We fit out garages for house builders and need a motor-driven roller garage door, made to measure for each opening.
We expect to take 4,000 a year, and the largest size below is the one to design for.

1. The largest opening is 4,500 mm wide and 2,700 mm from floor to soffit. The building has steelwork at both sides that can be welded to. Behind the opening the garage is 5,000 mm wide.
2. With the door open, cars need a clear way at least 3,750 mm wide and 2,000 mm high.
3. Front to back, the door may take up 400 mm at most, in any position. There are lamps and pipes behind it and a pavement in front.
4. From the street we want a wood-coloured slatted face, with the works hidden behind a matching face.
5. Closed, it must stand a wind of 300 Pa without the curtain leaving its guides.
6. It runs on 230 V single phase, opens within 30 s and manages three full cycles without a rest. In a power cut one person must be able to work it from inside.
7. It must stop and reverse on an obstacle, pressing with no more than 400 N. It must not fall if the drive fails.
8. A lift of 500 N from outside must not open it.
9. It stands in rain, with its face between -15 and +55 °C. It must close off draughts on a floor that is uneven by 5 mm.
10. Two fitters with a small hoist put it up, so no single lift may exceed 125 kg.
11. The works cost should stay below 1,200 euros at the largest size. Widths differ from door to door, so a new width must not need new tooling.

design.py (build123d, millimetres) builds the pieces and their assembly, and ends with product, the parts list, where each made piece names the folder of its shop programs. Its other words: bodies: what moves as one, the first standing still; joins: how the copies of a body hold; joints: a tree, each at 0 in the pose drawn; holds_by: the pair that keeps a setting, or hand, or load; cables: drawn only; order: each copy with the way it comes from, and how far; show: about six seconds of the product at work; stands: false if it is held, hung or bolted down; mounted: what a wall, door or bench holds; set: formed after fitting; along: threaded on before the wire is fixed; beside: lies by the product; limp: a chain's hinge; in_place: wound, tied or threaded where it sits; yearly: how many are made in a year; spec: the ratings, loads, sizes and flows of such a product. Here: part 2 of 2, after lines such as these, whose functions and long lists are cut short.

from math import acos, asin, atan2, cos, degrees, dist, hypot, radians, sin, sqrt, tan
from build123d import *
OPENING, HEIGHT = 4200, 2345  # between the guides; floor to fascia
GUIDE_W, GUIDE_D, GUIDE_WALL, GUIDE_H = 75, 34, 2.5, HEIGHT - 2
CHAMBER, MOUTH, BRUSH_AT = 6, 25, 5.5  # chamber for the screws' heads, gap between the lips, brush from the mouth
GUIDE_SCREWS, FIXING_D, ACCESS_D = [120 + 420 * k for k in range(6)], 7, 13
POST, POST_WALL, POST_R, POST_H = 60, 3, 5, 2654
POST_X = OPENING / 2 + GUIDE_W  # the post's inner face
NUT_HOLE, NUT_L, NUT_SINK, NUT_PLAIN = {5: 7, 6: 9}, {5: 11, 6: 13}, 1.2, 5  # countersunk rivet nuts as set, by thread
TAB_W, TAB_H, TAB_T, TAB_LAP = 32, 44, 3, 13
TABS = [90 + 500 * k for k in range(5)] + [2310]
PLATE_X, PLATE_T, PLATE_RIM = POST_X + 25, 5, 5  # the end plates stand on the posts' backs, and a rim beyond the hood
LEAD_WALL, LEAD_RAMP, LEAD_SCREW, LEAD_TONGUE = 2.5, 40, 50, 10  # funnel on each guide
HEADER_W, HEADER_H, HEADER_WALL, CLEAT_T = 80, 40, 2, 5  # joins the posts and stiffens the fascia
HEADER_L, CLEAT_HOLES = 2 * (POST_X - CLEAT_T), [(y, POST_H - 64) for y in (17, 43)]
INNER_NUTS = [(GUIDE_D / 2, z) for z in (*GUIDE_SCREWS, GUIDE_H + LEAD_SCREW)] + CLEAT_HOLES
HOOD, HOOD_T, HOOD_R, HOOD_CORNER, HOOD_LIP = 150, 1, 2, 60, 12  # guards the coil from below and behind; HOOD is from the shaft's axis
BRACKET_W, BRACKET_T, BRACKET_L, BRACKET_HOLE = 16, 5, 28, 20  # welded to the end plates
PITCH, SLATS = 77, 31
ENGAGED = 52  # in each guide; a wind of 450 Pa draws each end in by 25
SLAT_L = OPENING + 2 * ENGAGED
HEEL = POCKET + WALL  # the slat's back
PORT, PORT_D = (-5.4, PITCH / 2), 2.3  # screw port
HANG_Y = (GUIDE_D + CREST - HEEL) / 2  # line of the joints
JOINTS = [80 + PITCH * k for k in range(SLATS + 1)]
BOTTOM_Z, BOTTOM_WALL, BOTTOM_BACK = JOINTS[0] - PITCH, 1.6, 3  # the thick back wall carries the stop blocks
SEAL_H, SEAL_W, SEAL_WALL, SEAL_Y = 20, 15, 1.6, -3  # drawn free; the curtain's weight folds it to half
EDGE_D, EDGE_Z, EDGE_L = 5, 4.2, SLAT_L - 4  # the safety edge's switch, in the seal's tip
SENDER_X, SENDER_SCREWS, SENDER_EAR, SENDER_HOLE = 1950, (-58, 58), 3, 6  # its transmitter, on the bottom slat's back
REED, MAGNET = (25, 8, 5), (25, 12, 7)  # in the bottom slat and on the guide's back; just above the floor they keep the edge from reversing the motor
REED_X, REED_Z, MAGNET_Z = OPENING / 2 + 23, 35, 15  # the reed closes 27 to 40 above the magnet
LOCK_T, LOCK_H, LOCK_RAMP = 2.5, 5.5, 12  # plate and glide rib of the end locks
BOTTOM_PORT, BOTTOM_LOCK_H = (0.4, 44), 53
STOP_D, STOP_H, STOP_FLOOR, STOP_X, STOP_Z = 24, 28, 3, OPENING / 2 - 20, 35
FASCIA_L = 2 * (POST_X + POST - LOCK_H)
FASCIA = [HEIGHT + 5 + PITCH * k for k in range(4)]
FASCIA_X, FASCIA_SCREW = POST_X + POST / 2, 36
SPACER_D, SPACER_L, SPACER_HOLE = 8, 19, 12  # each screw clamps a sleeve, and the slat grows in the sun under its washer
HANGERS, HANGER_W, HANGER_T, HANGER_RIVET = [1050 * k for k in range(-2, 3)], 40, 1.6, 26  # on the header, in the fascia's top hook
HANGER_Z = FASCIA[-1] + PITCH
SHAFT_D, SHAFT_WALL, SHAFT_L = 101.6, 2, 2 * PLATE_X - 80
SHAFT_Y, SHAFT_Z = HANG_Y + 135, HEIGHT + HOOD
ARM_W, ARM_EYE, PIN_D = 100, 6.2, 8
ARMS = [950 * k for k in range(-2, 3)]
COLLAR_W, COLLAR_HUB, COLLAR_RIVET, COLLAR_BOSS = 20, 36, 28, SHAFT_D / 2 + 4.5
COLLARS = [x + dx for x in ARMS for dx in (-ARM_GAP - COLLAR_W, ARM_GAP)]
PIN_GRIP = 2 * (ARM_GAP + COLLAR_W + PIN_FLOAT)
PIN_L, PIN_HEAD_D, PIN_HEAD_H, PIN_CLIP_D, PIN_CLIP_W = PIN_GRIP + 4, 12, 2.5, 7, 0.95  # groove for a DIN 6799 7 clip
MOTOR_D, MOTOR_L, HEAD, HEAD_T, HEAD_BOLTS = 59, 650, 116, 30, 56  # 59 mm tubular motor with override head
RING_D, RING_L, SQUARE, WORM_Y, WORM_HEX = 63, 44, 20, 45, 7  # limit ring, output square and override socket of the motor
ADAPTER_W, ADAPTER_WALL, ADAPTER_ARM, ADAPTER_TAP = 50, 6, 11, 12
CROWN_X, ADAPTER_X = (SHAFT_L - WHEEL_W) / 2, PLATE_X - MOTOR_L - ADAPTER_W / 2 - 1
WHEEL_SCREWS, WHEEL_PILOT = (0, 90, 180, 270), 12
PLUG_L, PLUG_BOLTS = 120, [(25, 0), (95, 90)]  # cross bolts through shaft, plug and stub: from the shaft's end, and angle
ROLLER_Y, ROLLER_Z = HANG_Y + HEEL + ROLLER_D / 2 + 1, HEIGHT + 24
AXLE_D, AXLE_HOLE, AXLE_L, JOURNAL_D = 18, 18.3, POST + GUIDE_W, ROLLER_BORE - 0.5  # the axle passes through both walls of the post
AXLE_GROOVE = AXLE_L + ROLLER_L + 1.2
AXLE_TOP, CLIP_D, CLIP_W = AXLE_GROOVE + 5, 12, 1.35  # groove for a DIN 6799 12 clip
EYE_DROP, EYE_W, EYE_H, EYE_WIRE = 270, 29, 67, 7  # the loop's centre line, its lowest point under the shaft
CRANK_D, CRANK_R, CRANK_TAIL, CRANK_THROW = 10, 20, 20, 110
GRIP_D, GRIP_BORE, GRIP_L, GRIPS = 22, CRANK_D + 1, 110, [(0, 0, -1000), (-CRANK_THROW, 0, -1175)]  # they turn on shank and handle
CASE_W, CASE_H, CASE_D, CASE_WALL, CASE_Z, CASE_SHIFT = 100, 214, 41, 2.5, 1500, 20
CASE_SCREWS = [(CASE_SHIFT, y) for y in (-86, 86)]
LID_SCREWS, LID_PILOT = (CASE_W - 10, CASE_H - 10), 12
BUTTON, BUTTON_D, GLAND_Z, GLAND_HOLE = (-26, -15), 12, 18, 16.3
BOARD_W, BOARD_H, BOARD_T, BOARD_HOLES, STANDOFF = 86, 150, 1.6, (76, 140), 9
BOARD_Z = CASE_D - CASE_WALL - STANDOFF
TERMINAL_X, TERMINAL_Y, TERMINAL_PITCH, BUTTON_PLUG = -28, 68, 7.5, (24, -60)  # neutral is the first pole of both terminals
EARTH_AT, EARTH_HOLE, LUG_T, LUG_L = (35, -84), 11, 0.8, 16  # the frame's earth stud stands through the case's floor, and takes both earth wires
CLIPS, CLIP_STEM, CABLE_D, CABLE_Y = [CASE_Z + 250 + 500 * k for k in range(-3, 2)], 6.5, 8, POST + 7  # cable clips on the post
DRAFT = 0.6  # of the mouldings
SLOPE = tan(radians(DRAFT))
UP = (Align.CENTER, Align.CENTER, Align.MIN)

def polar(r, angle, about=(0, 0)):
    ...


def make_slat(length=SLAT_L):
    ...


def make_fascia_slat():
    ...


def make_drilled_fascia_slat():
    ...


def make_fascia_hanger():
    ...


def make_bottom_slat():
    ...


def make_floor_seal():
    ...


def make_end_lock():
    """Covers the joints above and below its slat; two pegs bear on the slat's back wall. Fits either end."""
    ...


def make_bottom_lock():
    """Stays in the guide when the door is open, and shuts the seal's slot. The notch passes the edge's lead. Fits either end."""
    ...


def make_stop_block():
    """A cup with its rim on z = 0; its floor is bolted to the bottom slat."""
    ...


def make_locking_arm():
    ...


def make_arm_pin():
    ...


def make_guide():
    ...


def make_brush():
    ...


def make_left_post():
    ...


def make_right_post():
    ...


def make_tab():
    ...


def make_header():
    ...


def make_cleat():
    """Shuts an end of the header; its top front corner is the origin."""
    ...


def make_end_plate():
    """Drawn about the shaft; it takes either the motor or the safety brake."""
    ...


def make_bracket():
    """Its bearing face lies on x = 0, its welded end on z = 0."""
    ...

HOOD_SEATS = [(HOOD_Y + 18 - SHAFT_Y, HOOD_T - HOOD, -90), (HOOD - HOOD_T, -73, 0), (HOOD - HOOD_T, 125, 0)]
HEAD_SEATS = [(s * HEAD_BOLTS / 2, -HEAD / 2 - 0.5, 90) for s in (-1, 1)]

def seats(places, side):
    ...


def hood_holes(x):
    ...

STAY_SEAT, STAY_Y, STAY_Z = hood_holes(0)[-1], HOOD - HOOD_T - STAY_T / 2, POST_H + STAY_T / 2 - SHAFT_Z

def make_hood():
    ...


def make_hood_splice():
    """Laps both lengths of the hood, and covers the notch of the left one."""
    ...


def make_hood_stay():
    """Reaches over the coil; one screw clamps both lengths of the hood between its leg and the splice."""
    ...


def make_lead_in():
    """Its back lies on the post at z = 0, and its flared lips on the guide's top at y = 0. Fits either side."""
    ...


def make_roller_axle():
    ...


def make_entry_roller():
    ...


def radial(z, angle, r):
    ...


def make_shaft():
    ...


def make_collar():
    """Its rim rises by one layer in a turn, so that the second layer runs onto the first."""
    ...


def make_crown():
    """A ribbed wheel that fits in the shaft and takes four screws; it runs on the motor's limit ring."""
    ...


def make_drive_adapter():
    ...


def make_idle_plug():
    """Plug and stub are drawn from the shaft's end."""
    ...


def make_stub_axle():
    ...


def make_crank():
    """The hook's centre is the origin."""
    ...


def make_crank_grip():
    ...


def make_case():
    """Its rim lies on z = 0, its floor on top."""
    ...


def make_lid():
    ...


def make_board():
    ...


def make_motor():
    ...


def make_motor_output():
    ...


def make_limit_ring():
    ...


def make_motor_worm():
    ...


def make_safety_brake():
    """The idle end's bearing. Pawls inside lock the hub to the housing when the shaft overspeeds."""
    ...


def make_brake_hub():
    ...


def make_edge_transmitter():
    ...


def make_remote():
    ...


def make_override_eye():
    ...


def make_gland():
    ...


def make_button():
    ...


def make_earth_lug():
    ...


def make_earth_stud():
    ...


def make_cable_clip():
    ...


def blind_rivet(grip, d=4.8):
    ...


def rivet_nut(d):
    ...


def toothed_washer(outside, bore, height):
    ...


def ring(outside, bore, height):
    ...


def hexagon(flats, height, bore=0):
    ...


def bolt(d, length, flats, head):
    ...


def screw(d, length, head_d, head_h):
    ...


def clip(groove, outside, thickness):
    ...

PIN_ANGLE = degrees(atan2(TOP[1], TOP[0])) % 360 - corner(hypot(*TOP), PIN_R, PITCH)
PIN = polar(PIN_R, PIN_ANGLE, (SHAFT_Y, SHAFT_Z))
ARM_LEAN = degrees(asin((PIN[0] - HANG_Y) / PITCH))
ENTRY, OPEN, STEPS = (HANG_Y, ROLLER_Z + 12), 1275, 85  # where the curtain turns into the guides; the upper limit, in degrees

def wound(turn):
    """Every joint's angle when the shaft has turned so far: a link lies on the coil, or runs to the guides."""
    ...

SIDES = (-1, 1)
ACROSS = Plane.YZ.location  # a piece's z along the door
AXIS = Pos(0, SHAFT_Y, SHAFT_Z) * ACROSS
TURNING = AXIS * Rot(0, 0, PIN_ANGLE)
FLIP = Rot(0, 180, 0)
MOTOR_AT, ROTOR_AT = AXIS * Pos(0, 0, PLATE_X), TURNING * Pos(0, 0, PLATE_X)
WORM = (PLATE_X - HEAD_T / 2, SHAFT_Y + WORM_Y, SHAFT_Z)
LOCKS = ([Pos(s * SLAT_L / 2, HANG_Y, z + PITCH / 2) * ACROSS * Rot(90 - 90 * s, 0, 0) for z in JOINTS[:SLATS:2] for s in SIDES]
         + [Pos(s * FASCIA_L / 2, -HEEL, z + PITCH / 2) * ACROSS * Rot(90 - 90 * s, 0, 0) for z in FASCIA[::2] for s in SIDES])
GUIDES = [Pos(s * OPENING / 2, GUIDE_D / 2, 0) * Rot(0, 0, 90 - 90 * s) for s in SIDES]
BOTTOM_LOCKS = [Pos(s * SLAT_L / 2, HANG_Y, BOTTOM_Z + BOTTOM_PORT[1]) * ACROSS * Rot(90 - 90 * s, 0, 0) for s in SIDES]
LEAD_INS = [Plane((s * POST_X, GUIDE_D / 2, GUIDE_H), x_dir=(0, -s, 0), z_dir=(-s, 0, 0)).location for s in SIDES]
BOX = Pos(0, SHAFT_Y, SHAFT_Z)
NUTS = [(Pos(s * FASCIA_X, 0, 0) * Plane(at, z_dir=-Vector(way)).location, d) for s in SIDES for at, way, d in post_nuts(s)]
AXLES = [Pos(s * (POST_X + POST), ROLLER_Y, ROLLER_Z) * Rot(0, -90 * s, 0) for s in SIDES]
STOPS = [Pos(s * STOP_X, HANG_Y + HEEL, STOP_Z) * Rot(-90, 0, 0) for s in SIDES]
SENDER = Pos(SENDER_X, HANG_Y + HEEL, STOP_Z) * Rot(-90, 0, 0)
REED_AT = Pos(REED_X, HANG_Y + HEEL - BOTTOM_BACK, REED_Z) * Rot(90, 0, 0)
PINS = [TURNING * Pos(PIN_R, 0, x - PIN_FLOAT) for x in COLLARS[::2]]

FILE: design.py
BOLTS = {s: [AXIS * Rot(90 - 90 * s, 0, 0) * Pos(0, 0, PLATE_X + PLATE_T) * at for at in GridLocations(HEAD_BOLTS, HEAD_BOLTS, 2, 2)] for s in SIDES}
FASCIA_FIXINGS = [Pos(s * FASCIA_X, 0, z + FASCIA_SCREW) * Rot(90, 0, 0) for z in FASCIA[::2] for s in SIDES]

IDLE_END = TURNING * Pos(0, 0, -SHAFT_L / 2)
CRANK = Pos(WORM) * Pos(0, 0, EYE_WIRE / 2 - EYE_DROP + CRANK_D / 2 - CRANK_R + 0.6)
CASE_X = FASCIA_X - CASE_SHIFT
CASE = Pos(CASE_X, POST + CASE_D, CASE_Z) * Rot(90, 0, 0)
BOARD, BUTTON_AT = CASE * Pos(0, 0, BOARD_Z) * FLIP, CASE * Pos(*BUTTON, -CASE_WALL) * FLIP
GLANDS = [CASE * Pos(0, s * (CASE_H / 2 - GLAND_Z * SLOPE), GLAND_Z) * Rot(s * (DRAFT - 90), 0, 0) for s in SIDES]
EARTH = CASE * Pos(*EARTH_AT, CASE_D) * FLIP * Rot(0, 0, -135)
EARTH_NUTS = [EARTH * Pos(0, 0, 0.8 + k * (4.7 + LUG_T + 0.6)) for k in range(3)]
EARTH_LUGS = [at * Pos(0, 0, 4.7) for at in EARTH_NUTS[:2]]
ADAPTER_SCREWS = [TURNING * radial(ADAPTER_X, a, SHAFT_D / 2) for a in WHEEL_SCREWS]

if __name__ == "__main__":
    slat, fascia, drilled, lock, guide, brush = make_slat(), make_fascia_slat(), make_drilled_fascia_slat(), make_end_lock(), make_guide(), make_brush()
    tab, plate, axle, roller, stop = make_tab(), make_end_plate(), make_roller_axle(), make_entry_roller(), make_stop_block()
    collar, arm, pin = make_collar(), make_locking_arm(), make_arm_pin()
    lock_screw, shaft_screw, guide_screw = screw(2.9, 13, 5.5, 2.4), screw(4.8, 13, 9.1, 4), screw(6, 16, 10.5, 3.3)
    lead_in, cleat, bracket, hanger, bottom_lock = make_lead_in(), make_cleat(), make_bracket(), make_fascia_hanger(), make_bottom_lock()
    rivet, cable_clip, nuts = blind_rivet(COLLAR_BOSS - SHAFT_D / 2 + SHAFT_WALL + 0.15), make_cable_clip(), {d: rivet_nut(d) for d in NUT_HOLE}
    assembly = Compound(children=[
        Pos(-FASCIA_X, 0, 0) * make_left_post(),  # Left post-1
        Pos(FASCIA_X, 0, 0) * make_right_post(),  # Right post-1
        *[Pos(s * (POST_X - TAB_LAP + TAB_W / 2), 0, z) * Rot(90, 0, 0) * tab for s in SIDES for z in TABS],  # Tab
        *[AXIS * Pos(0, 0, x) * plate for x in (-PLATE_X - PLATE_T, PLATE_X)],  # End plate
        *[BOX * at * bracket for s in SIDES for at in seats(HOOD_SEATS + HEAD_SEATS, s)],  # Bracket
        Pos(0, HEADER_W / 2, POST_H - HEADER_H / 2) * make_header(),  # Header-1
        *[Pos(x, 0, POST_H) * ACROSS * cleat for x in (-POST_X, HEADER_L / 2)],  # Cleat
        *[Pos(s * HEADER_L / 2, y, z) * Rot(0, -90 * s, 0) * screw(6, 20, 10.5, 3.3) for s in SIDES for y, z in CLEAT_HOLES],  # Header screw
        *[Pos(x, -HEEL, HANGER_Z) * hanger for x in HANGERS],  # Fascia hanger
        *[Pos(x, -HANGER_T, HANGER_Z - HANGER_RIVET) * Rot(90, 0, 0) * blind_rivet(HANGER_T + HEADER_WALL) for x in HANGERS],  # Hanger rivet
        *[BOX * Pos(s * PLATE_X / 2, 0, 0) * make_hood() for s in SIDES],  # Hood
        BOX * make_hood_splice(),  # Hood splice-1
        *[BOX * at * Pos(0, 0, 2 * HOOD_T) * blind_rivet(2 * HOOD_T, 6.4) for at in hood_holes(BRACKET_HOLE)],  # Splice rivet
        *[BOX * at * radial(BRACKET_HOLE, 0, HOOD_T) * screw(5, 10, 9.5, 3.7) for s in SIDES for at in seats(HOOD_SEATS, s)],  # Hood screw
        BOX * make_hood_stay(),  # Hood stay-1
        BOX * STAY_SEAT * Pos(0, 0, 2 * HOOD_T) * ring(15, 5.3, 1),  # Stay washer-1
        BOX * STAY_SEAT * Pos(0, 0, 2 * HOOD_T + 1) * screw(5, 10, 9.5, 3.7),  # Stay screw-1
        *[at * lead_in for at in LEAD_INS],  # Lead-in
        *[at * Pos(0, LEAD_SCREW, LEAD_WALL) * ring(12, 6.4, 1.6) for at in LEAD_INS],  # Lead-in washer
        *[at * Pos(0, LEAD_SCREW, LEAD_WALL + 1.6) * guide_screw for at in LEAD_INS],  # Lead-in screw
        *[at * axle for at in AXLES],  # Roller axle
        *[at * nuts[d] for at, d in NUTS if d == 6],  # Large rivet nut
        *[at * nuts[d] for at, d in NUTS if d == 5],  # Small rivet nut
        *[at * Pos(0, 0, AXLE_L + 0.6) * roller for at in AXLES],  # Entry roller
        *[at * Pos(0, 0, AXLE_GROOVE + 0.02) * clip(CLIP_D, 23, 1.3) for at in AXLES],  # Large clip
        *[at * guide for at in GUIDES],  # Guide
        *[at * Pos(BRUSH_AT, 0, 0) * Rot(0, 0, a) * brush for at in GUIDES for a in (0, 180)],  # Brush
        *[at * Pos(GUIDE_W - GUIDE_WALL, 0, z) * Rot(0, -90, 0) * guide_screw for at in GUIDES for z in GUIDE_SCREWS],  # Guide screw
        *[Pos(0, HANG_Y, z) * slat for z in JOINTS[:SLATS]],  # Slat
        Pos(0, HANG_Y, BOTTOM_Z) * make_bottom_slat(),  # Bottom slat-1
        Pos(0, HANG_Y + SEAL_Y, 0) * make_floor_seal(),  # Floor seal-1
        Pos(0, HANG_Y + SEAL_Y, EDGE_Z) * ACROSS * Cylinder(EDGE_D / 2, EDGE_L),  # Edge switch-1
        SENDER * make_edge_transmitter(),  # Edge transmitter-1
        *[SENDER * Pos(x, 0, SENDER_EAR) * screw(2.9, 9.5, 5.5, 2.4) for x in SENDER_SCREWS],  # Transmitter screw
        REED_AT * Box(*REED, align=UP),  # Floor reed-1
        Pos(REED_X, GUIDE_D, MAGNET_Z) * Rot(-90, 0, 0) * Box(*MAGNET, align=UP),  # Floor magnet-1
        *[at * bottom_lock for at in BOTTOM_LOCKS],  # Bottom lock
        *[at * Pos(BOTTOM_PORT[0], 0, LOCK_T) * lock_screw for at in BOTTOM_LOCKS],  # Bottom screw
        *[at * lock for at in LOCKS],  # End lock
        *[at * Pos(PORT[0], 0, LOCK_T) * lock_screw for at in LOCKS],  # Lock screw
        *[at * Pos(0, 0, STOP_H) * FLIP * stop for at in STOPS],  # Stop block
        *[at * Pos(0, 0, STOP_FLOOR) * ring(12, 6.4, 1.6) for at in STOPS],  # Stop washer
        *[at * Pos(0, 0, STOP_FLOOR + 1.6) * screw(6, 16, 10, 6) for at in STOPS],  # Stop screw
        *[at * nuts[6] for at in STOPS],  # Stop nut
        *[Pos(x, HANG_Y, JOINTS[-1]) * Rot(-ARM_LEAN, 0, 0) * arm for x in ARMS],  # Locking arm
        *[at * pin for at in PINS],  # Arm pin
        *[at * Pos(0, 0, PIN_GRIP + 0.02) * clip(PIN_CLIP_D, 14, 0.9) for at in PINS],  # Small clip
        TURNING * make_shaft(),  # Shaft-1
        *[TURNING * Pos(0, 0, x) * collar for x in COLLARS],  # Collar
        *[TURNING * radial(x + COLLAR_RIVET, 180, COLLAR_BOSS + 0.02) * rivet for x in COLLARS],  # Collar rivet
        *[TURNING * radial(CROWN_X, a, SHAFT_D / 2) * shaft_screw for a in WHEEL_SCREWS],  # Shaft screw
        *[at * toothed_washer(11, 6.4, 0.7) for at in ADAPTER_SCREWS],  # Adapter washer
        *[at * Pos(0, 0, 0.7) * screw(6, 12, 10.5, 3.3) for at in ADAPTER_SCREWS],  # Adapter screw
        IDLE_END * make_idle_plug(),  # Idle plug-1
        IDLE_END * make_stub_axle(),  # Stub axle-1
        *[IDLE_END * radial(z, a, SHAFT_D / 2) * screw(6, 110, 10, 6) for z, a in PLUG_BOLTS],  # Stub bolt
        *[IDLE_END * radial(z, a + 180, SHAFT_D / 2) * hexagon(10, 7, 6) for z, a in PLUG_BOLTS],  # Stub nut
        AXIS * Pos(0, 0, -PLATE_X) * make_safety_brake(),  # Safety brake-1
        TURNING * Pos(0, 0, -PLATE_X) * make_brake_hub(),  # Brake hub-1
        *[at * toothed_washer(15, 8.4, 0.8) for at in BOLTS[-1]],  # Brake washer
        *[at * Pos(0, 0, 0.8) * bolt(8, 20, 13, 5.3) for at in BOLTS[-1]],  # Brake bolt
        TURNING * Pos(0, 0, CROWN_X) * make_crown(),  # Crown-1
        TURNING * Pos(0, 0, ADAPTER_X) * make_drive_adapter(),  # Drive adapter-1
        TURNING * Pos(0, 0, ADAPTER_X - ADAPTER_W / 2 - 1.42) * clip(CLIP_D, 23, 1.3),  # Large clip-3
        MOTOR_AT * make_motor(),  # Motor-1
        ROTOR_AT * make_motor_output(),  # Motor output-1
        ROTOR_AT * make_limit_ring(),  # Limit ring-1
        *[at * toothed_washer(15, 8.4, 0.8) for at in BOLTS[1]],  # Motor washer

        *[at * Pos(0, 0, 0.8) * bolt(8, 20, 13, 5.3) for at in BOLTS[1]],  # Motor bolt
        Pos(WORM) * make_motor_worm(),  # Motor worm-1
        Pos(WORM) * make_override_eye(),  # Override eye-1
        Pos(WORM) * Pos(0, 0, HEAD / 2 + 0.5) * ring(9, 4.3, 0.8),  # Eye washer-1
        Pos(WORM) * Pos(0, 0, HEAD / 2 + 1.3) * toothed_washer(8, 4.3, 0.5),  # Eye lock washer-1
        Pos(WORM) * Pos(0, 0, HEAD / 2 + 1.8) * screw(4, 10, 8, 3.1),  # Eye screw-1
        CRANK * make_crank(),  # Crank-1
        *[CRANK * Pos(at) * make_crank_grip() for at in GRIPS],  # Crank grip

        *[CRANK * Pos(at) * Pos(0, 0, z) * ring(18, CRANK_D - 0.2, 1.5) for at in GRIPS for z in (GRIP_L + 0.3, -1.8)],  # Grip washer
        *[Pos(0, -HEEL, z) * drilled for z in FASCIA[::2]],  # Drilled fascia slat
        *[Pos(0, -HEEL, z) * fascia for z in FASCIA[1::2]],  # Fascia slat
        *[at * ring(SPACER_D, 5.3, SPACER_L) for at in FASCIA_FIXINGS],  # Fascia spacer
        *[at * Pos(0, 0, SPACER_L) * ring(15, 5.3, 1) for at in FASCIA_FIXINGS],  # Fascia washer
        *[at * Pos(0, 0, SPACER_L + 1) * screw(5, 30, 9.5, 3.7) for at in FASCIA_FIXINGS],  # Fascia screw
        CASE * make_case(),  # Case-1
        *[CASE * Pos(*at, CASE_D - CASE_WALL) * FLIP * screw(5, 16, 9.5, 3.7) for at in CASE_SCREWS],  # Case screw
        BOARD * make_board(),  # Board-1
        *[BOARD * Pos(0, 0, BOARD_T) * at * screw(2.9, 9.5, 5.5, 2.4) for at in GridLocations(*BOARD_HOLES, 2, 2)],  # Board screw
        *[at * make_gland() for at in GLANDS],  # Gland
        *[at * Pos(0, 0, -CASE_WALL - 5) * hexagon(22, 5, 16) for at in GLANDS],  # Gland nut
        EARTH * make_earth_stud(),  # Earth stud-1
        *[at * hexagon(8, 4.7, 5) for at in EARTH_NUTS],  # Earth nut
        *[at * make_earth_lug() for at in EARTH_LUGS],  # Earth lug
        *[at * Pos(0, 0, LUG_T) * toothed_washer(10, 5.3, 0.6) for at in EARTH_LUGS],  # Toothed washer
        *[Pos(CASE_X, POST, z) * Rot(-90, 0, 0) * cable_clip for z in CLIPS],  # Cable clip
        CASE * make_lid(),  # Lid-1
        BUTTON_AT * make_button(),  # Button-1
        BUTTON_AT * Pos(0, 0, -CASE_WALL - 2.5) * hexagon(14, 2.5, BUTTON_D),  # Button nut-1
        *[CASE * Pos(0, 0, -CASE_WALL) * at * FLIP * lock_screw for at in GridLocations(*LID_SCREWS, 2, 2)],  # Lid screw
        Pos(SENDER_X, SHAFT_Y + 2 * HOOD, 0) * make_remote(),  # Remote-1
    ])


def some(name, *numbers):
    return [f"{name}-{k}" for k in numbers]


def each(name, count):
    return some(name, *range(1, count + 1))


def put(copies, way, travel):
    return {"put": copies, "from": way, "travel": travel}


def made(folder, material, finish, **more):
    return {"folder": folder, "material": material, "finish": finish, **more}


def locks(name, number):
    """The two end locks, or their screws, of an odd slat."""
    return some(name, number, number + 1) if number % 2 else []


def toothed(d):
    return {"bought": f"toothed lock washer M{d}, external teeth", "material": "steel", **PLATED}


def insert(d):
    return {"bought": f"countersunk rivet nut M{d}", "material": "steel", **PLATED, "set": True,
            "threads": [tapped(d, pitch={5: 0.8, 6: 1}[d], x=0, y=0, top=-NUT_PLAIN, bottom=-NUT_L[d])]}


def outward(angle):
    return [0, *polar(1, PIN_ANGLE + angle)]


def tapped(d, pitch, x, y, top, bottom):
    return {"male": False, "d": d, "pitch": pitch, "from": [x, y, top], "to": [x, y, bottom]}


def point(place, *at):
    return list((place * Pos(*at)).position)


def cable(d, colour, way, *through, on="frame"):
    return {"d": d, "finish": f"{colour} rubber", "through": [[on, list(at), way] for at in through]}


def lead(end, sheath, colours, *far):
    """A sheathed cable that leaves the case by a gland; its earth starts at a lug, its other cores at the terminal behind the gland."""
    route = [point(GLANDS[end > 0], 0, 0, -10), point(GLANDS[end > 0], 0, 0, 30), *[(CASE_X, CABLE_Y, z) for z in CLIPS[::end] if end * (z - CASE_Z) > 0], *far]
    under_board = [point(CASE, 8, s * (BOARD_H / 2 + 6), BOARD_Z + STANDOFF / 2) for s in SIDES if end > 0]
    starts = [[point(EARTH_LUGS[end > 0], 0, LUG_L - 5, 2), *under_board],
              *[[point(BOARD, TERMINAL_X + k * TERMINAL_PITCH, end * TERMINAL_Y, BOARD_T + 3)] for k in range(3)]]
    return [cable(CABLE_D, sheath, [0, 0, end], *route), *[cable(2.4, colour, [0, 0, end], *start, *route) for start, colour in zip(starts, colours)]]


ALU, STEEL, WIRE = "aluminium 6063-T6", "mild steel S235", "cold-heading steel C10C"
S355, SHEET = "structural steel S355", "aluminium 3003-H14"
WOOD, BROWN, BLACK = "#6b4526 paint", "#4d3d37 paint", "black plastic"
PLATED = {"finish": "zinc steel"}
MOTOR = {"bought": "tubular motor 59 mm 230 V 480 W 140 Nm 9 rpm S2 4 min with brake, limit switches, thermal cut-out and worm override"}
BRAKE = {"bought": "inertia safety brake 147 Nm with bearing and 25 mm square hub", "material": "steel", **PLATED}
LEFT, RIGHT, ABOVE, BELOW, OUTSIDE, INSIDE = [-1, 0, 0], [1, 0, 0], [0, 0, 1], [0, 0, -1], [0, -1, 0], [0, 1, 0]
POSTS = ["Left post-1", "Right post-1"]
CURTAIN_LOCKS, SEATS, LAST = SLATS + 1, len(HOOD_SEATS + HEAD_SEATS), f"link {SLATS + 1}"
EDGE_LEAD = [(EDGE_L / 2, EDGE_Z), (SLAT_L / 2 + 1, 10), (SLAT_L / 2 + 1, SEAL_H + 7), (SENDER_X + 20, SEAL_H + 7)]  # by the lock's notch into the slat
REED_LEAD = [(REED_X - REED[0] / 2 - 8, SEAL_H + 7), EDGE_LEAD[-1]]  # under the stop's nut
TURNS = [OPEN * k / STEPS for k in range(STEPS + 1)]


def on_side(name, k, count):
    return each(name, k * count)[-count:]


def side_steps(k, out, inward):
    """One post with its welded parts, then its guide with the funnel on that, and its roller."""
    return [{"group": f"post {k}", "steps": [{"put": [POSTS[k - 1]]}, put(on_side("Tab", k, len(TABS)), OUTSIDE, 20),
                                             put([f"Roller axle-{k}"], inward, POST + 10), put([f"End plate-{k}"], INSIDE, 20),
                                             put(on_side("Bracket", k, SEATS), inward, 20), *[put(["Earth stud-1"], INSIDE, 20)] * (k == 2)]},
            put([f"@post {k}"], out, 100), put(on_side("Large rivet nut", k, len(INNER_NUTS)), inward, 20), put(on_side("Small rivet nut", k, 2), OUTSIDE, 20),
            {"group": f"guide {k}", "steps": [{"put": [f"Guide-{k}"]}, put(on_side("Brush", k, 2), ABOVE, HEIGHT + 10), put([f"Lead-in-{k}"], ABOVE, 20)]},
            put([f"@guide {k}"], inward, 150), put(on_side("Guide screw", k, len(GUIDE_SCREWS)), inward, 100),
            *[put([f"Lead-in {name}-{k}"], inward, 30) for name in ("washer", "screw")], put([f"Entry roller-{k}"], inward, 90), put([f"Large clip-{k}"], [0, 0, inward[0]], 30)]


def lock_steps(first, last):
    return [put(some(name, *range(first + k, last + 1, 2)), way, 20) for name in ("End lock", "Lock screw") for k, way in enumerate((LEFT, RIGHT))]


product = {
    "name": "Roller garage door",
    "yearly": 4000,
    "pieces": {
        "Left post": made("left_post", STEEL, BROWN), "Right post": made("right_post", STEEL, BROWN),
        "Tab": made("tab", STEEL, BROWN), "End plate": made("end_plate", STEEL, BROWN), "Roller axle": made("roller_axle", STEEL, BROWN),
        "Header": made("header", STEEL, BROWN), "Cleat": made("cleat", STEEL, BROWN), "Bracket": made("bracket", STEEL, BROWN),
        "Hood": made("hood", SHEET, "aluminium"), "Hood splice": made("hood_splice", SHEET, "aluminium"),
        "Hood stay": made("hood_stay", STEEL, BROWN), "Fascia hanger": made("fascia_hanger", ALU, "aluminium"),
        "Lead-in": made("lead_in", "PA6", BLACK), "Entry roller": made("entry_roller", "acetal (POM)", "white plastic"),
        "Guide": made("guide", ALU, "#e4ebf2 paint"),
        "Slat": made("slat", ALU, WOOD), "Bottom slat": made("bottom_slat", ALU, WOOD),
        "Fascia slat": made("fascia_slat", ALU, WOOD), "Drilled fascia slat": made("drilled_fascia_slat", ALU, WOOD),
        "Floor seal": made("floor_seal", "rubber EPDM", "black rubber"),
        "End lock": made("end_lock", "PA6", BLACK), "Bottom lock": made("bottom_lock", "PA6", BLACK), "Stop block": made("stop_block", "PA6-GF30", BLACK),
        "Locking arm": made("locking_arm", ALU, "aluminium"), "Arm pin": made("arm_pin", WIRE, "zinc steel"),
        "Shaft": made("shaft", "galvanised steel DX51D", "zinc steel"), "Collar": made("collar", "PA6", "white plastic"),
        "Idle plug": made("idle_plug", ALU, "aluminium"), "Crown": made("crown", "PA6-GF30", BLACK),
        "Drive adapter": made("drive_adapter", ALU, "aluminium"),
        "Stub axle": made("stub_axle", S355, "zinc steel"), "Crank": made("crank", S355, "zinc steel"), "Crank grip": made("crank_grip", "PP", BLACK),
        "Safety brake": {**BRAKE, "grams": 1800,
                         "threads": [tapped(8, 1.25, at.position.X, at.position.Y, 0, 18) for at in GridLocations(HEAD_BOLTS, HEAD_BOLTS, 2, 2)]},
        "Brake hub": BRAKE,
        "Edge switch": {"bought": "safety edge switch cord 5 mm with 8k2 end resistor", "material": "rubber EPDM", "finish": "black rubber"},
        "Edge transmitter": {"bought": "wireless safety edge transmitter 868 MHz with two inputs sent separately, for 8k2 edge and reed contact", "material": "ABS", "finish": BLACK,
                             "grams": 70},
        "Floor reed": {"bought": "self-adhesive reed contact 25 x 8 x 5, normally open, 15 AT", "material": "ABS", "finish": BLACK, "grams": 3},
        "Floor magnet": {"bought": "self-adhesive magnet 25 x 12 x 7 for reed contacts, N42 20 x 10 x 5 in a case", "material": "ABS", "finish": BLACK,
                         "grams": 9},
        "Remote": {"bought": "hand transmitter 433 MHz, rolling code", "material": "ABS", "finish": BLACK, "grams": 25},
        "Motor": {**MOTOR, "finish": "dark grey paint", "material": "steel", "grams": 6000,
                  "threads": [tapped(8, 1.25, at.position.X, at.position.Y, 0, -18) for at in GridLocations(HEAD_BOLTS, HEAD_BOLTS, 2, 2)]},
        "Motor output": {**MOTOR, "material": "steel", "finish": "steel"}, "Motor worm": {**MOTOR, "material": "steel", "finish": "steel"},
        "Limit ring": {**MOTOR, "material": "acetal (POM)", "finish": BLACK},
        "Override eye": {"bought": "override eye with 7 mm hexagon stem", "material": "steel", "finish": "zinc steel",
                         "threads": [tapped(4, 0.7, 0, 0, HEAD / 2 + 0.5, HEAD / 2 - 11.5)]},
        "Case": made("case", "ABS V0", "light grey plastic"), "Lid": made("lid", "ABS V0", "light grey plastic"), "Board": made("board", "FR4", "FR4"),
        "Button": {"bought": "push button 12 mm 36 V 2 A", "material": "PA6", "finish": BLACK, "threads": [{**tapped(BUTTON_D, 0.75, 0, 0, 0, -13), "male": True}]},
        "Button nut": {"bought": "panel nut M12 x 0.75", "material": "brass", "finish": "chrome", "threads": [tapped(BUTTON_D, 0.75, 0, 0, 2.5, 0)]},
        "Gland": {"bought": "GLAND M16"},
        "Gland nut": {"bought": "gland lock nut M16 x 1.5", "material": "PA6", "finish": BLACK, "threads": [tapped(16, 1.5, 0, 0, 5, 0)]},
        "Case screw": {"bought": "ISO7045 M5x16"}, "Board screw": {"bought": "TAPPING 2.9x9.5"}, "Lid screw": {"bought": "TAPPING 2.9x13"},
        "Earth lug": {"bought": "ring terminal M5 for 1.5 mm2", "material": "brass", "finish": "brass"},
        "Earth stud": {"bought": "weld stud M5 x 20", "material": STEEL, "finish": "steel", "threads": [{**tapped(5, 0.8, 0, 0, 0.8, 20), "male": True}]},
        "Earth nut": {"bought": "ISO4032 M5"}, "Toothed washer": toothed(5),  # the stud and its seat are masked from the powder
        "Cable clip": {"bought": "push-in cable clip 8 mm for a 6.5 hole", "material": "PA6", "finish": BLACK},
        "Large rivet nut": insert(6), "Small rivet nut": insert(5),
        "Collar rivet": {"bought": "blind rivet 4.8 x 12", "material": "steel", **PLATED, "set": True},
        "Hanger rivet": {"bought": "blind rivet 4.8 x 8", "material": "steel", **PLATED, "set": True},
        "Splice rivet": {"bought": "blind rivet 6.4 x 10", "material": "aluminium", "finish": "aluminium", "set": True},
        "Grip washer": {"bought": "push-on fixing washer 10 mm", "material": "spring steel", **PLATED},
        "Brush": {"bought": "pile brush strip 5 x 6", "material": "felt", "finish": "black felt"},
        "Large clip": {"bought": "DIN6799 12", **PLATED}, "Small clip": {"bought": "DIN6799 7", **PLATED},
        "Guide screw": {"bought": "ISO7380 M6x16", **PLATED}, "Fascia screw": {"bought": "ISO7045 M5x30"},  # set with thread lock
        "Header screw": {"bought": "ISO7380 M6x20", **PLATED}, "Lead-in screw": {"bought": "ISO7380 M6x16", **PLATED},  # set with thread lock
        "Lead-in washer": {"bought": "ISO7089 M6"}, "Hood screw": {"bought": "ISO7045 M5x10"}, "Transmitter screw": {"bought": "TAPPING 2.9x9.5"},
        "Lock screw": {"bought": "TAPPING 2.9x13"}, "Bottom screw": {"bought": "TAPPING 2.9x13"}, "Shaft screw": {"bought": "TAPPING 4.8x13"},
        "Adapter screw": {"bought": "ISO7380 M6x12", **PLATED}, "Adapter washer": toothed(6),
        "Fascia spacer": {"bought": "spacer sleeve 8 x 5.3 x 19", "material": ALU, "finish": "aluminium"},
        "Fascia washer": {"bought": "large washer ISO 7093 M5", "material": "steel", **PLATED},
        "Stay washer": {"bought": "large washer ISO 7093 M5", "material": "steel", **PLATED}, "Stay screw": {"bought": "ISO7045 M5x10"},
        "Stop nut": insert(6), "Stop washer": {"bought": "ISO7089 M6"}, "Stop screw": {"bought": "ISO4762 M6x16", **PLATED},  # set with thread lock
        "Stub bolt": {"bought": "ISO4762 M6x110", **PLATED}, "Stub nut": {"bought": "ISO7040 M6"},
        "Motor bolt": {"bought": "ISO4017 M8x20"}, "Motor washer": toothed(8), "Brake bolt": {"bought": "ISO4017 M8x20"}, "Brake washer": toothed(8),
        "Eye screw": {"bought": "ISO7045 M4x10"}, "Eye washer": {"bought": "ISO7089 M4"}, "Eye lock washer": toothed(4),
    },
    "bodies": {
        "frame": POSTS,
        "shaft": ["Shaft-1", "Idle plug-1", "Stub axle-1", "Brake hub-1", *each("Stub bolt", 2), *each("Stub nut", 2),
                  "Crown-1", "Drive adapter-1", "Large clip-3", "Motor output-1", "Limit ring-1",
                  *each("Collar", len(COLLARS)), *each("Collar rivet", len(COLLARS)), *each("Shaft screw", 4), *each("Adapter screw", 4),
                  *each("Adapter washer", 4), *each("Arm pin", len(ARMS)), *each("Small clip", len(ARMS))],
        "link 0": each("Locking arm", len(ARMS)),
        **{f"link {SLATS + 1 - k}": [f"Slat-{k}", *locks("End lock", k), *locks("Lock screw", k)] for k in range(SLATS, 0, -1)},
        LAST: ["Bottom slat-1", "Floor seal-1", "Edge switch-1", "Edge transmitter-1", "Floor reed-1", *each("Transmitter screw", 2), *each("Bottom lock", 2),
               *each("Bottom screw", 2), *[f"Stop {name}-{k}" for name in ("block", "washer", "screw", "nut") for k in (1, 2)]],
        "roller 1": ["Entry roller-1"], "roller 2": ["Entry roller-2"],
        "override": ["Motor worm-1", "Override eye-1", "Eye washer-1", "Eye lock washer-1", "Eye screw-1", "Crank-1", *each("Grip washer", 4)],
        "grip 1": ["Crank grip-1"], "grip 2": ["Crank grip-2"],
    },
    "joins": [
        *[[tab, post, "weld"] for k, post in enumerate(POSTS, 1) for tab in on_side("Tab", k, len(TABS))],  # MIG fillets
        *[[f"End plate-{k}", other, "weld"] for k in (1, 2) for other in (POSTS[k - 1], *on_side("Bracket", k, SEATS))],
        *[[f"Roller axle-{k}", post, "weld"] for k, post in enumerate(POSTS, 1)],
        *[[name, "Header-1", "weld"] for name in (*each("Cleat", 2), "Hood stay-1")],
        ["Earth stud-1", POSTS[1], "weld"],  # stud weld
        *[[f"Large rivet nut-{k + 1}", POSTS[k >= len(INNER_NUTS)], "crimp"] for k in range(2 * len(INNER_NUTS))],
        *[[f"Small rivet nut-{k}", POSTS[k > 2], "crimp"] for k in range(1, 7)],
        *[[name, "Bottom slat-1", "crimp"] for name in each("Stop nut", 2)],
        *[[name, POSTS[1], "snap"] for name in each("Cable clip", len(CLIPS))],
        *[[f"Brush-{k}", f"Guide-{(k + 1) // 2}", "crimp"] for k in (1, 2, 3, 4)],  # slid in with play, then the groove's ends are pinched
        *[[f"Collar rivet-{k}", other, "stake"] for k in range(1, len(COLLARS) + 1) for other in (f"Collar-{k}", "Shaft-1")],
        *[[f"Hanger rivet-{k}", other, "stake"] for k in range(1, len(HANGERS) + 1) for other in (f"Fascia hanger-{k}", "Header-1")],
        *[[f"Splice rivet-{k}", other, "stake"] for k in range(1, 7) for other in (f"Hood-{(k + 2) // 3}", "Hood splice-1")],
        ["Edge switch-1", "Floor seal-1", "glue"],  # drawn in, and sealed at both ends
        ["Floor reed-1", "Bottom slat-1", "glue"], ["Floor magnet-1", "Guide-2", "glue"],  # if one comes off, the door reverses at the floor
        *[[name, "Crank-1", "press"] for name in each("Grip washer", 4)],
        ["Crank-1", "Override eye-1", "linked"],  # an open hook, lifted out after use
    ],
    "joints": [
        {"name": "wind", "type": "hinge", "on": "frame", "moves": "shaft", "at": [0, SHAFT_Y, SHAFT_Z], "axis": LEFT, "range": [0, OPEN],
         "holds_by": ["Motor output-1", "Motor-1"]},  # by its brake; its limit switches end the range
        {"name": "joint 0", "type": "hinge", "on": "shaft", "moves": "link 0", "at": [0, *PIN], "axis": RIGHT, "range": [-180, 65], "limp": True},
        *[{"name": f"joint {k}", "type": "hinge", "on": f"link {k - 1}", "moves": f"link {k}", "at": [0, HANG_Y, JOINTS[-k]], "axis": RIGHT,
           "range": [-6 - ARM_LEAN * (k == 1), 58 - ARM_LEAN * (k == 1)], "limp": True} for k in range(1, SLATS + 2)],
        *[{"name": f"roll {k}", "type": "hinge", "on": "frame", "moves": f"roller {k}", "at": [s * OPENING / 2, ROLLER_Y, ROLLER_Z], "axis": RIGHT}
          for k, s in enumerate(SIDES, 1)],
        {"name": "crank", "type": "hinge", "on": "frame", "moves": "override", "at": WORM, "axis": ABOVE,
         "holds_by": ["Motor worm-1", "Motor-1"]},
        *[{"name": f"grip {k}", "type": "hinge", "on": "override", "moves": f"grip {k}", "at": point(CRANK, *at), "axis": ABOVE} for k, at in enumerate(GRIPS, 1)],
    ],
    "order": [
        *side_steps(1, LEFT, RIGHT), *side_steps(2, RIGHT, LEFT),
        {"group": "header", "steps": [{"put": ["Header-1"]}, put(["Cleat-1"], LEFT, 20), put(["Cleat-2"], RIGHT, 20), put(["Hood stay-1"], ABOVE, 50),
                                      put(each("Fascia hanger", len(HANGERS)), OUTSIDE, 20), put(each("Hanger rivet", len(HANGERS)), OUTSIDE, 20)]},
        put(["@header"], OUTSIDE, 320), put(some("Header screw", 1, 2), RIGHT, 30), put(some("Header screw", 3, 4), LEFT, 30),
        {"group": "shaft", "steps": [
            {"put": ["Shaft-1"]},
            *[put([name], RIGHT, SHAFT_L / 2 - x + 10) for name, x in zip(each("Collar", len(COLLARS)), COLLARS)],
            {"group": "motor", "steps": [{"put": ["Motor-1", "Motor output-1", "Limit ring-1", "Motor worm-1"]}, put(["Crown-1"], LEFT, MOTOR_L + 60),
                                         put(["Drive adapter-1"], LEFT, 70), put(["Large clip-3"], outward(180), 30)]},
            put(["@motor"], RIGHT, MOTOR_L + 60),
            {"group": "idle end", "steps": [{"put": ["Idle plug-1"]}, put(["Stub axle-1"], LEFT, PLUG_L + 10)]},
            put(["@idle end"], LEFT, PLUG_L + 10),
            *[step for k, (_, a) in enumerate(PLUG_BOLTS, 1)
              for step in (put([f"Stub bolt-{k}"], outward(a), 120), put([f"Stub nut-{k}"], outward(a + 180), 20))],
            put(["Safety brake-1", "Brake hub-1"], LEFT, HEAD_T), put(each("Collar rivet", len(COLLARS)), outward(180), 20),
            *[put(copies, outward(a), 20) for k, a in enumerate(WHEEL_SCREWS, 1)
              for copies in (some("Shaft screw", k), some("Adapter washer", k), some("Adapter screw", k))]]},
        put(["@shaft"], INSIDE, 300),  # it rests on the brackets under both heads while it is bolted
        put(each("Motor washer", 4), RIGHT, 10), put(each("Motor bolt", 4), RIGHT, 30), put(each("Brake washer", 4), LEFT, 10), put(each("Brake bolt", 4), LEFT, 30),

        {"group": "curtain", "steps": [
            {"put": ["Bottom slat-1"]}, put(["Floor seal-1"], RIGHT, SLAT_L + 10), put(["Edge switch-1"], RIGHT, SLAT_L + 10), put(each("Stop nut", 2), INSIDE, 20),
            put(["Floor reed-1"], RIGHT, ENGAGED),
            *[put([f"Bottom {name}-{k}"], way, 20) for name in ("lock", "screw") for k, way in ((1, LEFT), (2, RIGHT))],
            *[put([name], RIGHT, SLAT_L + 10) for name in each("Slat", SLATS)],
            *[put([name], RIGHT, SLAT_L / 2 - x + ARM_W) for name, x in zip(each("Locking arm", len(ARMS)), ARMS)],
            *lock_steps(1, CURTAIN_LOCKS)]},
        {"put": ["@curtain"], "in_place": "threaded"},  # fed from its roll over the collars, under the header, and down into the funnels
        put(each("Arm pin", len(ARMS)), LEFT, PIN_GRIP + 10), put(each("Small clip", len(ARMS)), outward(180), 15),
        *[put(each(f"Stop {name}", 2), INSIDE, 40) for name in ("block", "washer", "screw")],
        put(["Edge transmitter-1"], INSIDE, 30), put(each("Transmitter screw", 2), INSIDE, 30), put(["Floor magnet-1"], INSIDE, 20),
        put(["Override eye-1"], BELOW, HEAD + 10), *[put([f"Eye {name}-1"], ABOVE, 20) for name in ("washer", "lock washer", "screw")],
        {"group": "hood", "steps": [{"put": ["Hood splice-1"]}, put(each("Hood", 2), ABOVE, 320),
                                    put(some("Splice rivet", 1, 4), BELOW, 20), put(some("Splice rivet", 2, 3, 5, 6), INSIDE, 20)]},

        put(["@hood"], BELOW, 450), put(some("Hood screw", 1, 4), BELOW, 20), put(some("Hood screw", 2, 3, 5, 6), INSIDE, 20),
        *[put([f"Stay {name}-1"], INSIDE, 20) for name in ("washer", "screw")],
        {"group": "crank", "steps": [{"put": ["Crank-1"]}, *[{"put": [name], "along": "Crank-1"} for name in ("Grip washer-2", "Crank grip-1", "Grip washer-1")],
                                     *[put([name], BELOW, 140) for name in ("Grip washer-3", "Crank grip-2", "Grip washer-4")]]},
        {"put": ["@crank"], "path": [[0, 0, 43], [45, 0, 0]]},
        {"group": "fascia", "steps": [{"put": ["Drilled fascia slat-1"]},
                                      *[put([name], RIGHT, FASCIA_L + 10) for name in ("Fascia slat-1", "Drilled fascia slat-2", "Fascia slat-2")],
                                      *lock_steps(CURTAIN_LOCKS + 1, len(LOCKS))]},
        {"put": ["@fascia"], "path": [[0, 0, 3.4], [0, -50, 0]]},
        *[put(each(f"Fascia {name}", 4), OUTSIDE, 40) for name in ("spacer", "washer", "screw")],
        put(each("Cable clip", len(CLIPS)), INSIDE, 20), put(some("Small rivet nut", 5, 6), INSIDE, 20), put(["Earth nut-1"], INSIDE, 20),
        put(["Case-1"], INSIDE, 20), put(each("Case screw", 2), INSIDE, 50),
        put(["Gland-1"], BELOW, 20), put(["Gland-2"], ABOVE, 20),
        {"put": ["Gland nut-1"], "path": [[0, 0, 7], [0, 40, 0]]}, {"put": ["Gland nut-2"], "path": [[0, 0, -7], [0, 40, 0]]},
        put(["Board-1"], INSIDE, 50), put(each("Board screw", 4), INSIDE, 50),
        *[put([name], INSIDE, 50) for k in (1, 2) for name in (f"Earth lug-{k}", f"Toothed washer-{k}", f"Earth nut-{k + 1}")],
        {"group": "lid", "steps": [{"put": ["Lid-1"]}, put(["Button-1"], INSIDE, 25), put(["Button nut-1"], OUTSIDE, 25)]},
        put(["@lid"], INSIDE, 30), put(each("Lid screw", 4), INSIDE, 20), put(["Remote-1"], ABOVE, 20),
    ],
    "cables": [
        *lead(-1, "black", ("green", "blue", "brown"), (CASE_X, CABLE_Y, 4)),  # fixed mains supply: earth, neutral, live
        *lead(1, "white", ("green", "blue", "brown", "black"),  # motor: earth, neutral, up, down
              (WORM[0], SHAFT_Y - WORM_Y, HEIGHT - 10), (WORM[0], SHAFT_Y - WORM_Y, SHAFT_Z - HEAD / 2)),
        *[cable(1.2, "black", LEFT, *[(x, HANG_Y + SEAL_Y + dy, z) for x, z in EDGE_LEAD], point(SENDER, 3 * dy, 0, 0), on=LAST) for dy in (-0.6, 0.6)],
        *[cable(1.2, "white", LEFT, point(REED_AT, -REED[0] / 2, dy, REED[2] / 2), *[(x, HANG_Y + SEAL_Y + dy, z) for x, z in REED_LEAD],
                point(SENDER, 0, dy, 0), on=LAST) for dy in (-1.8, 1.8)],
        *[cable(1.2, "red", INSIDE, point(BOARD, BUTTON_PLUG[0] + 2.5 * k, BUTTON_PLUG[1], BOARD_T + 3), point(BUTTON_AT, 4 * k - 2, 0, -19))
          for k in (0, 1)],
    ],
    "show": [{"move": wound(turn), "seconds": 3 / STEPS, "steady": True} for turn in TURNS[1:] + TURNS[-2::-1]],
    "spec": {"volts": 230, "watts": 480, "size": [2 * (POST_X + POST), None, None],
             "loads": [{"joint": "wind", "newton_metres": 140}, {"on": "Slat-15", "newtons": 100, "way": INSIDE}]},  # motor torque; wind of 300 Pa
    "stands": False,
    "beside": ["Remote-1"],
    "mounted": POSTS,  # welded to the building's steelwork on site
}
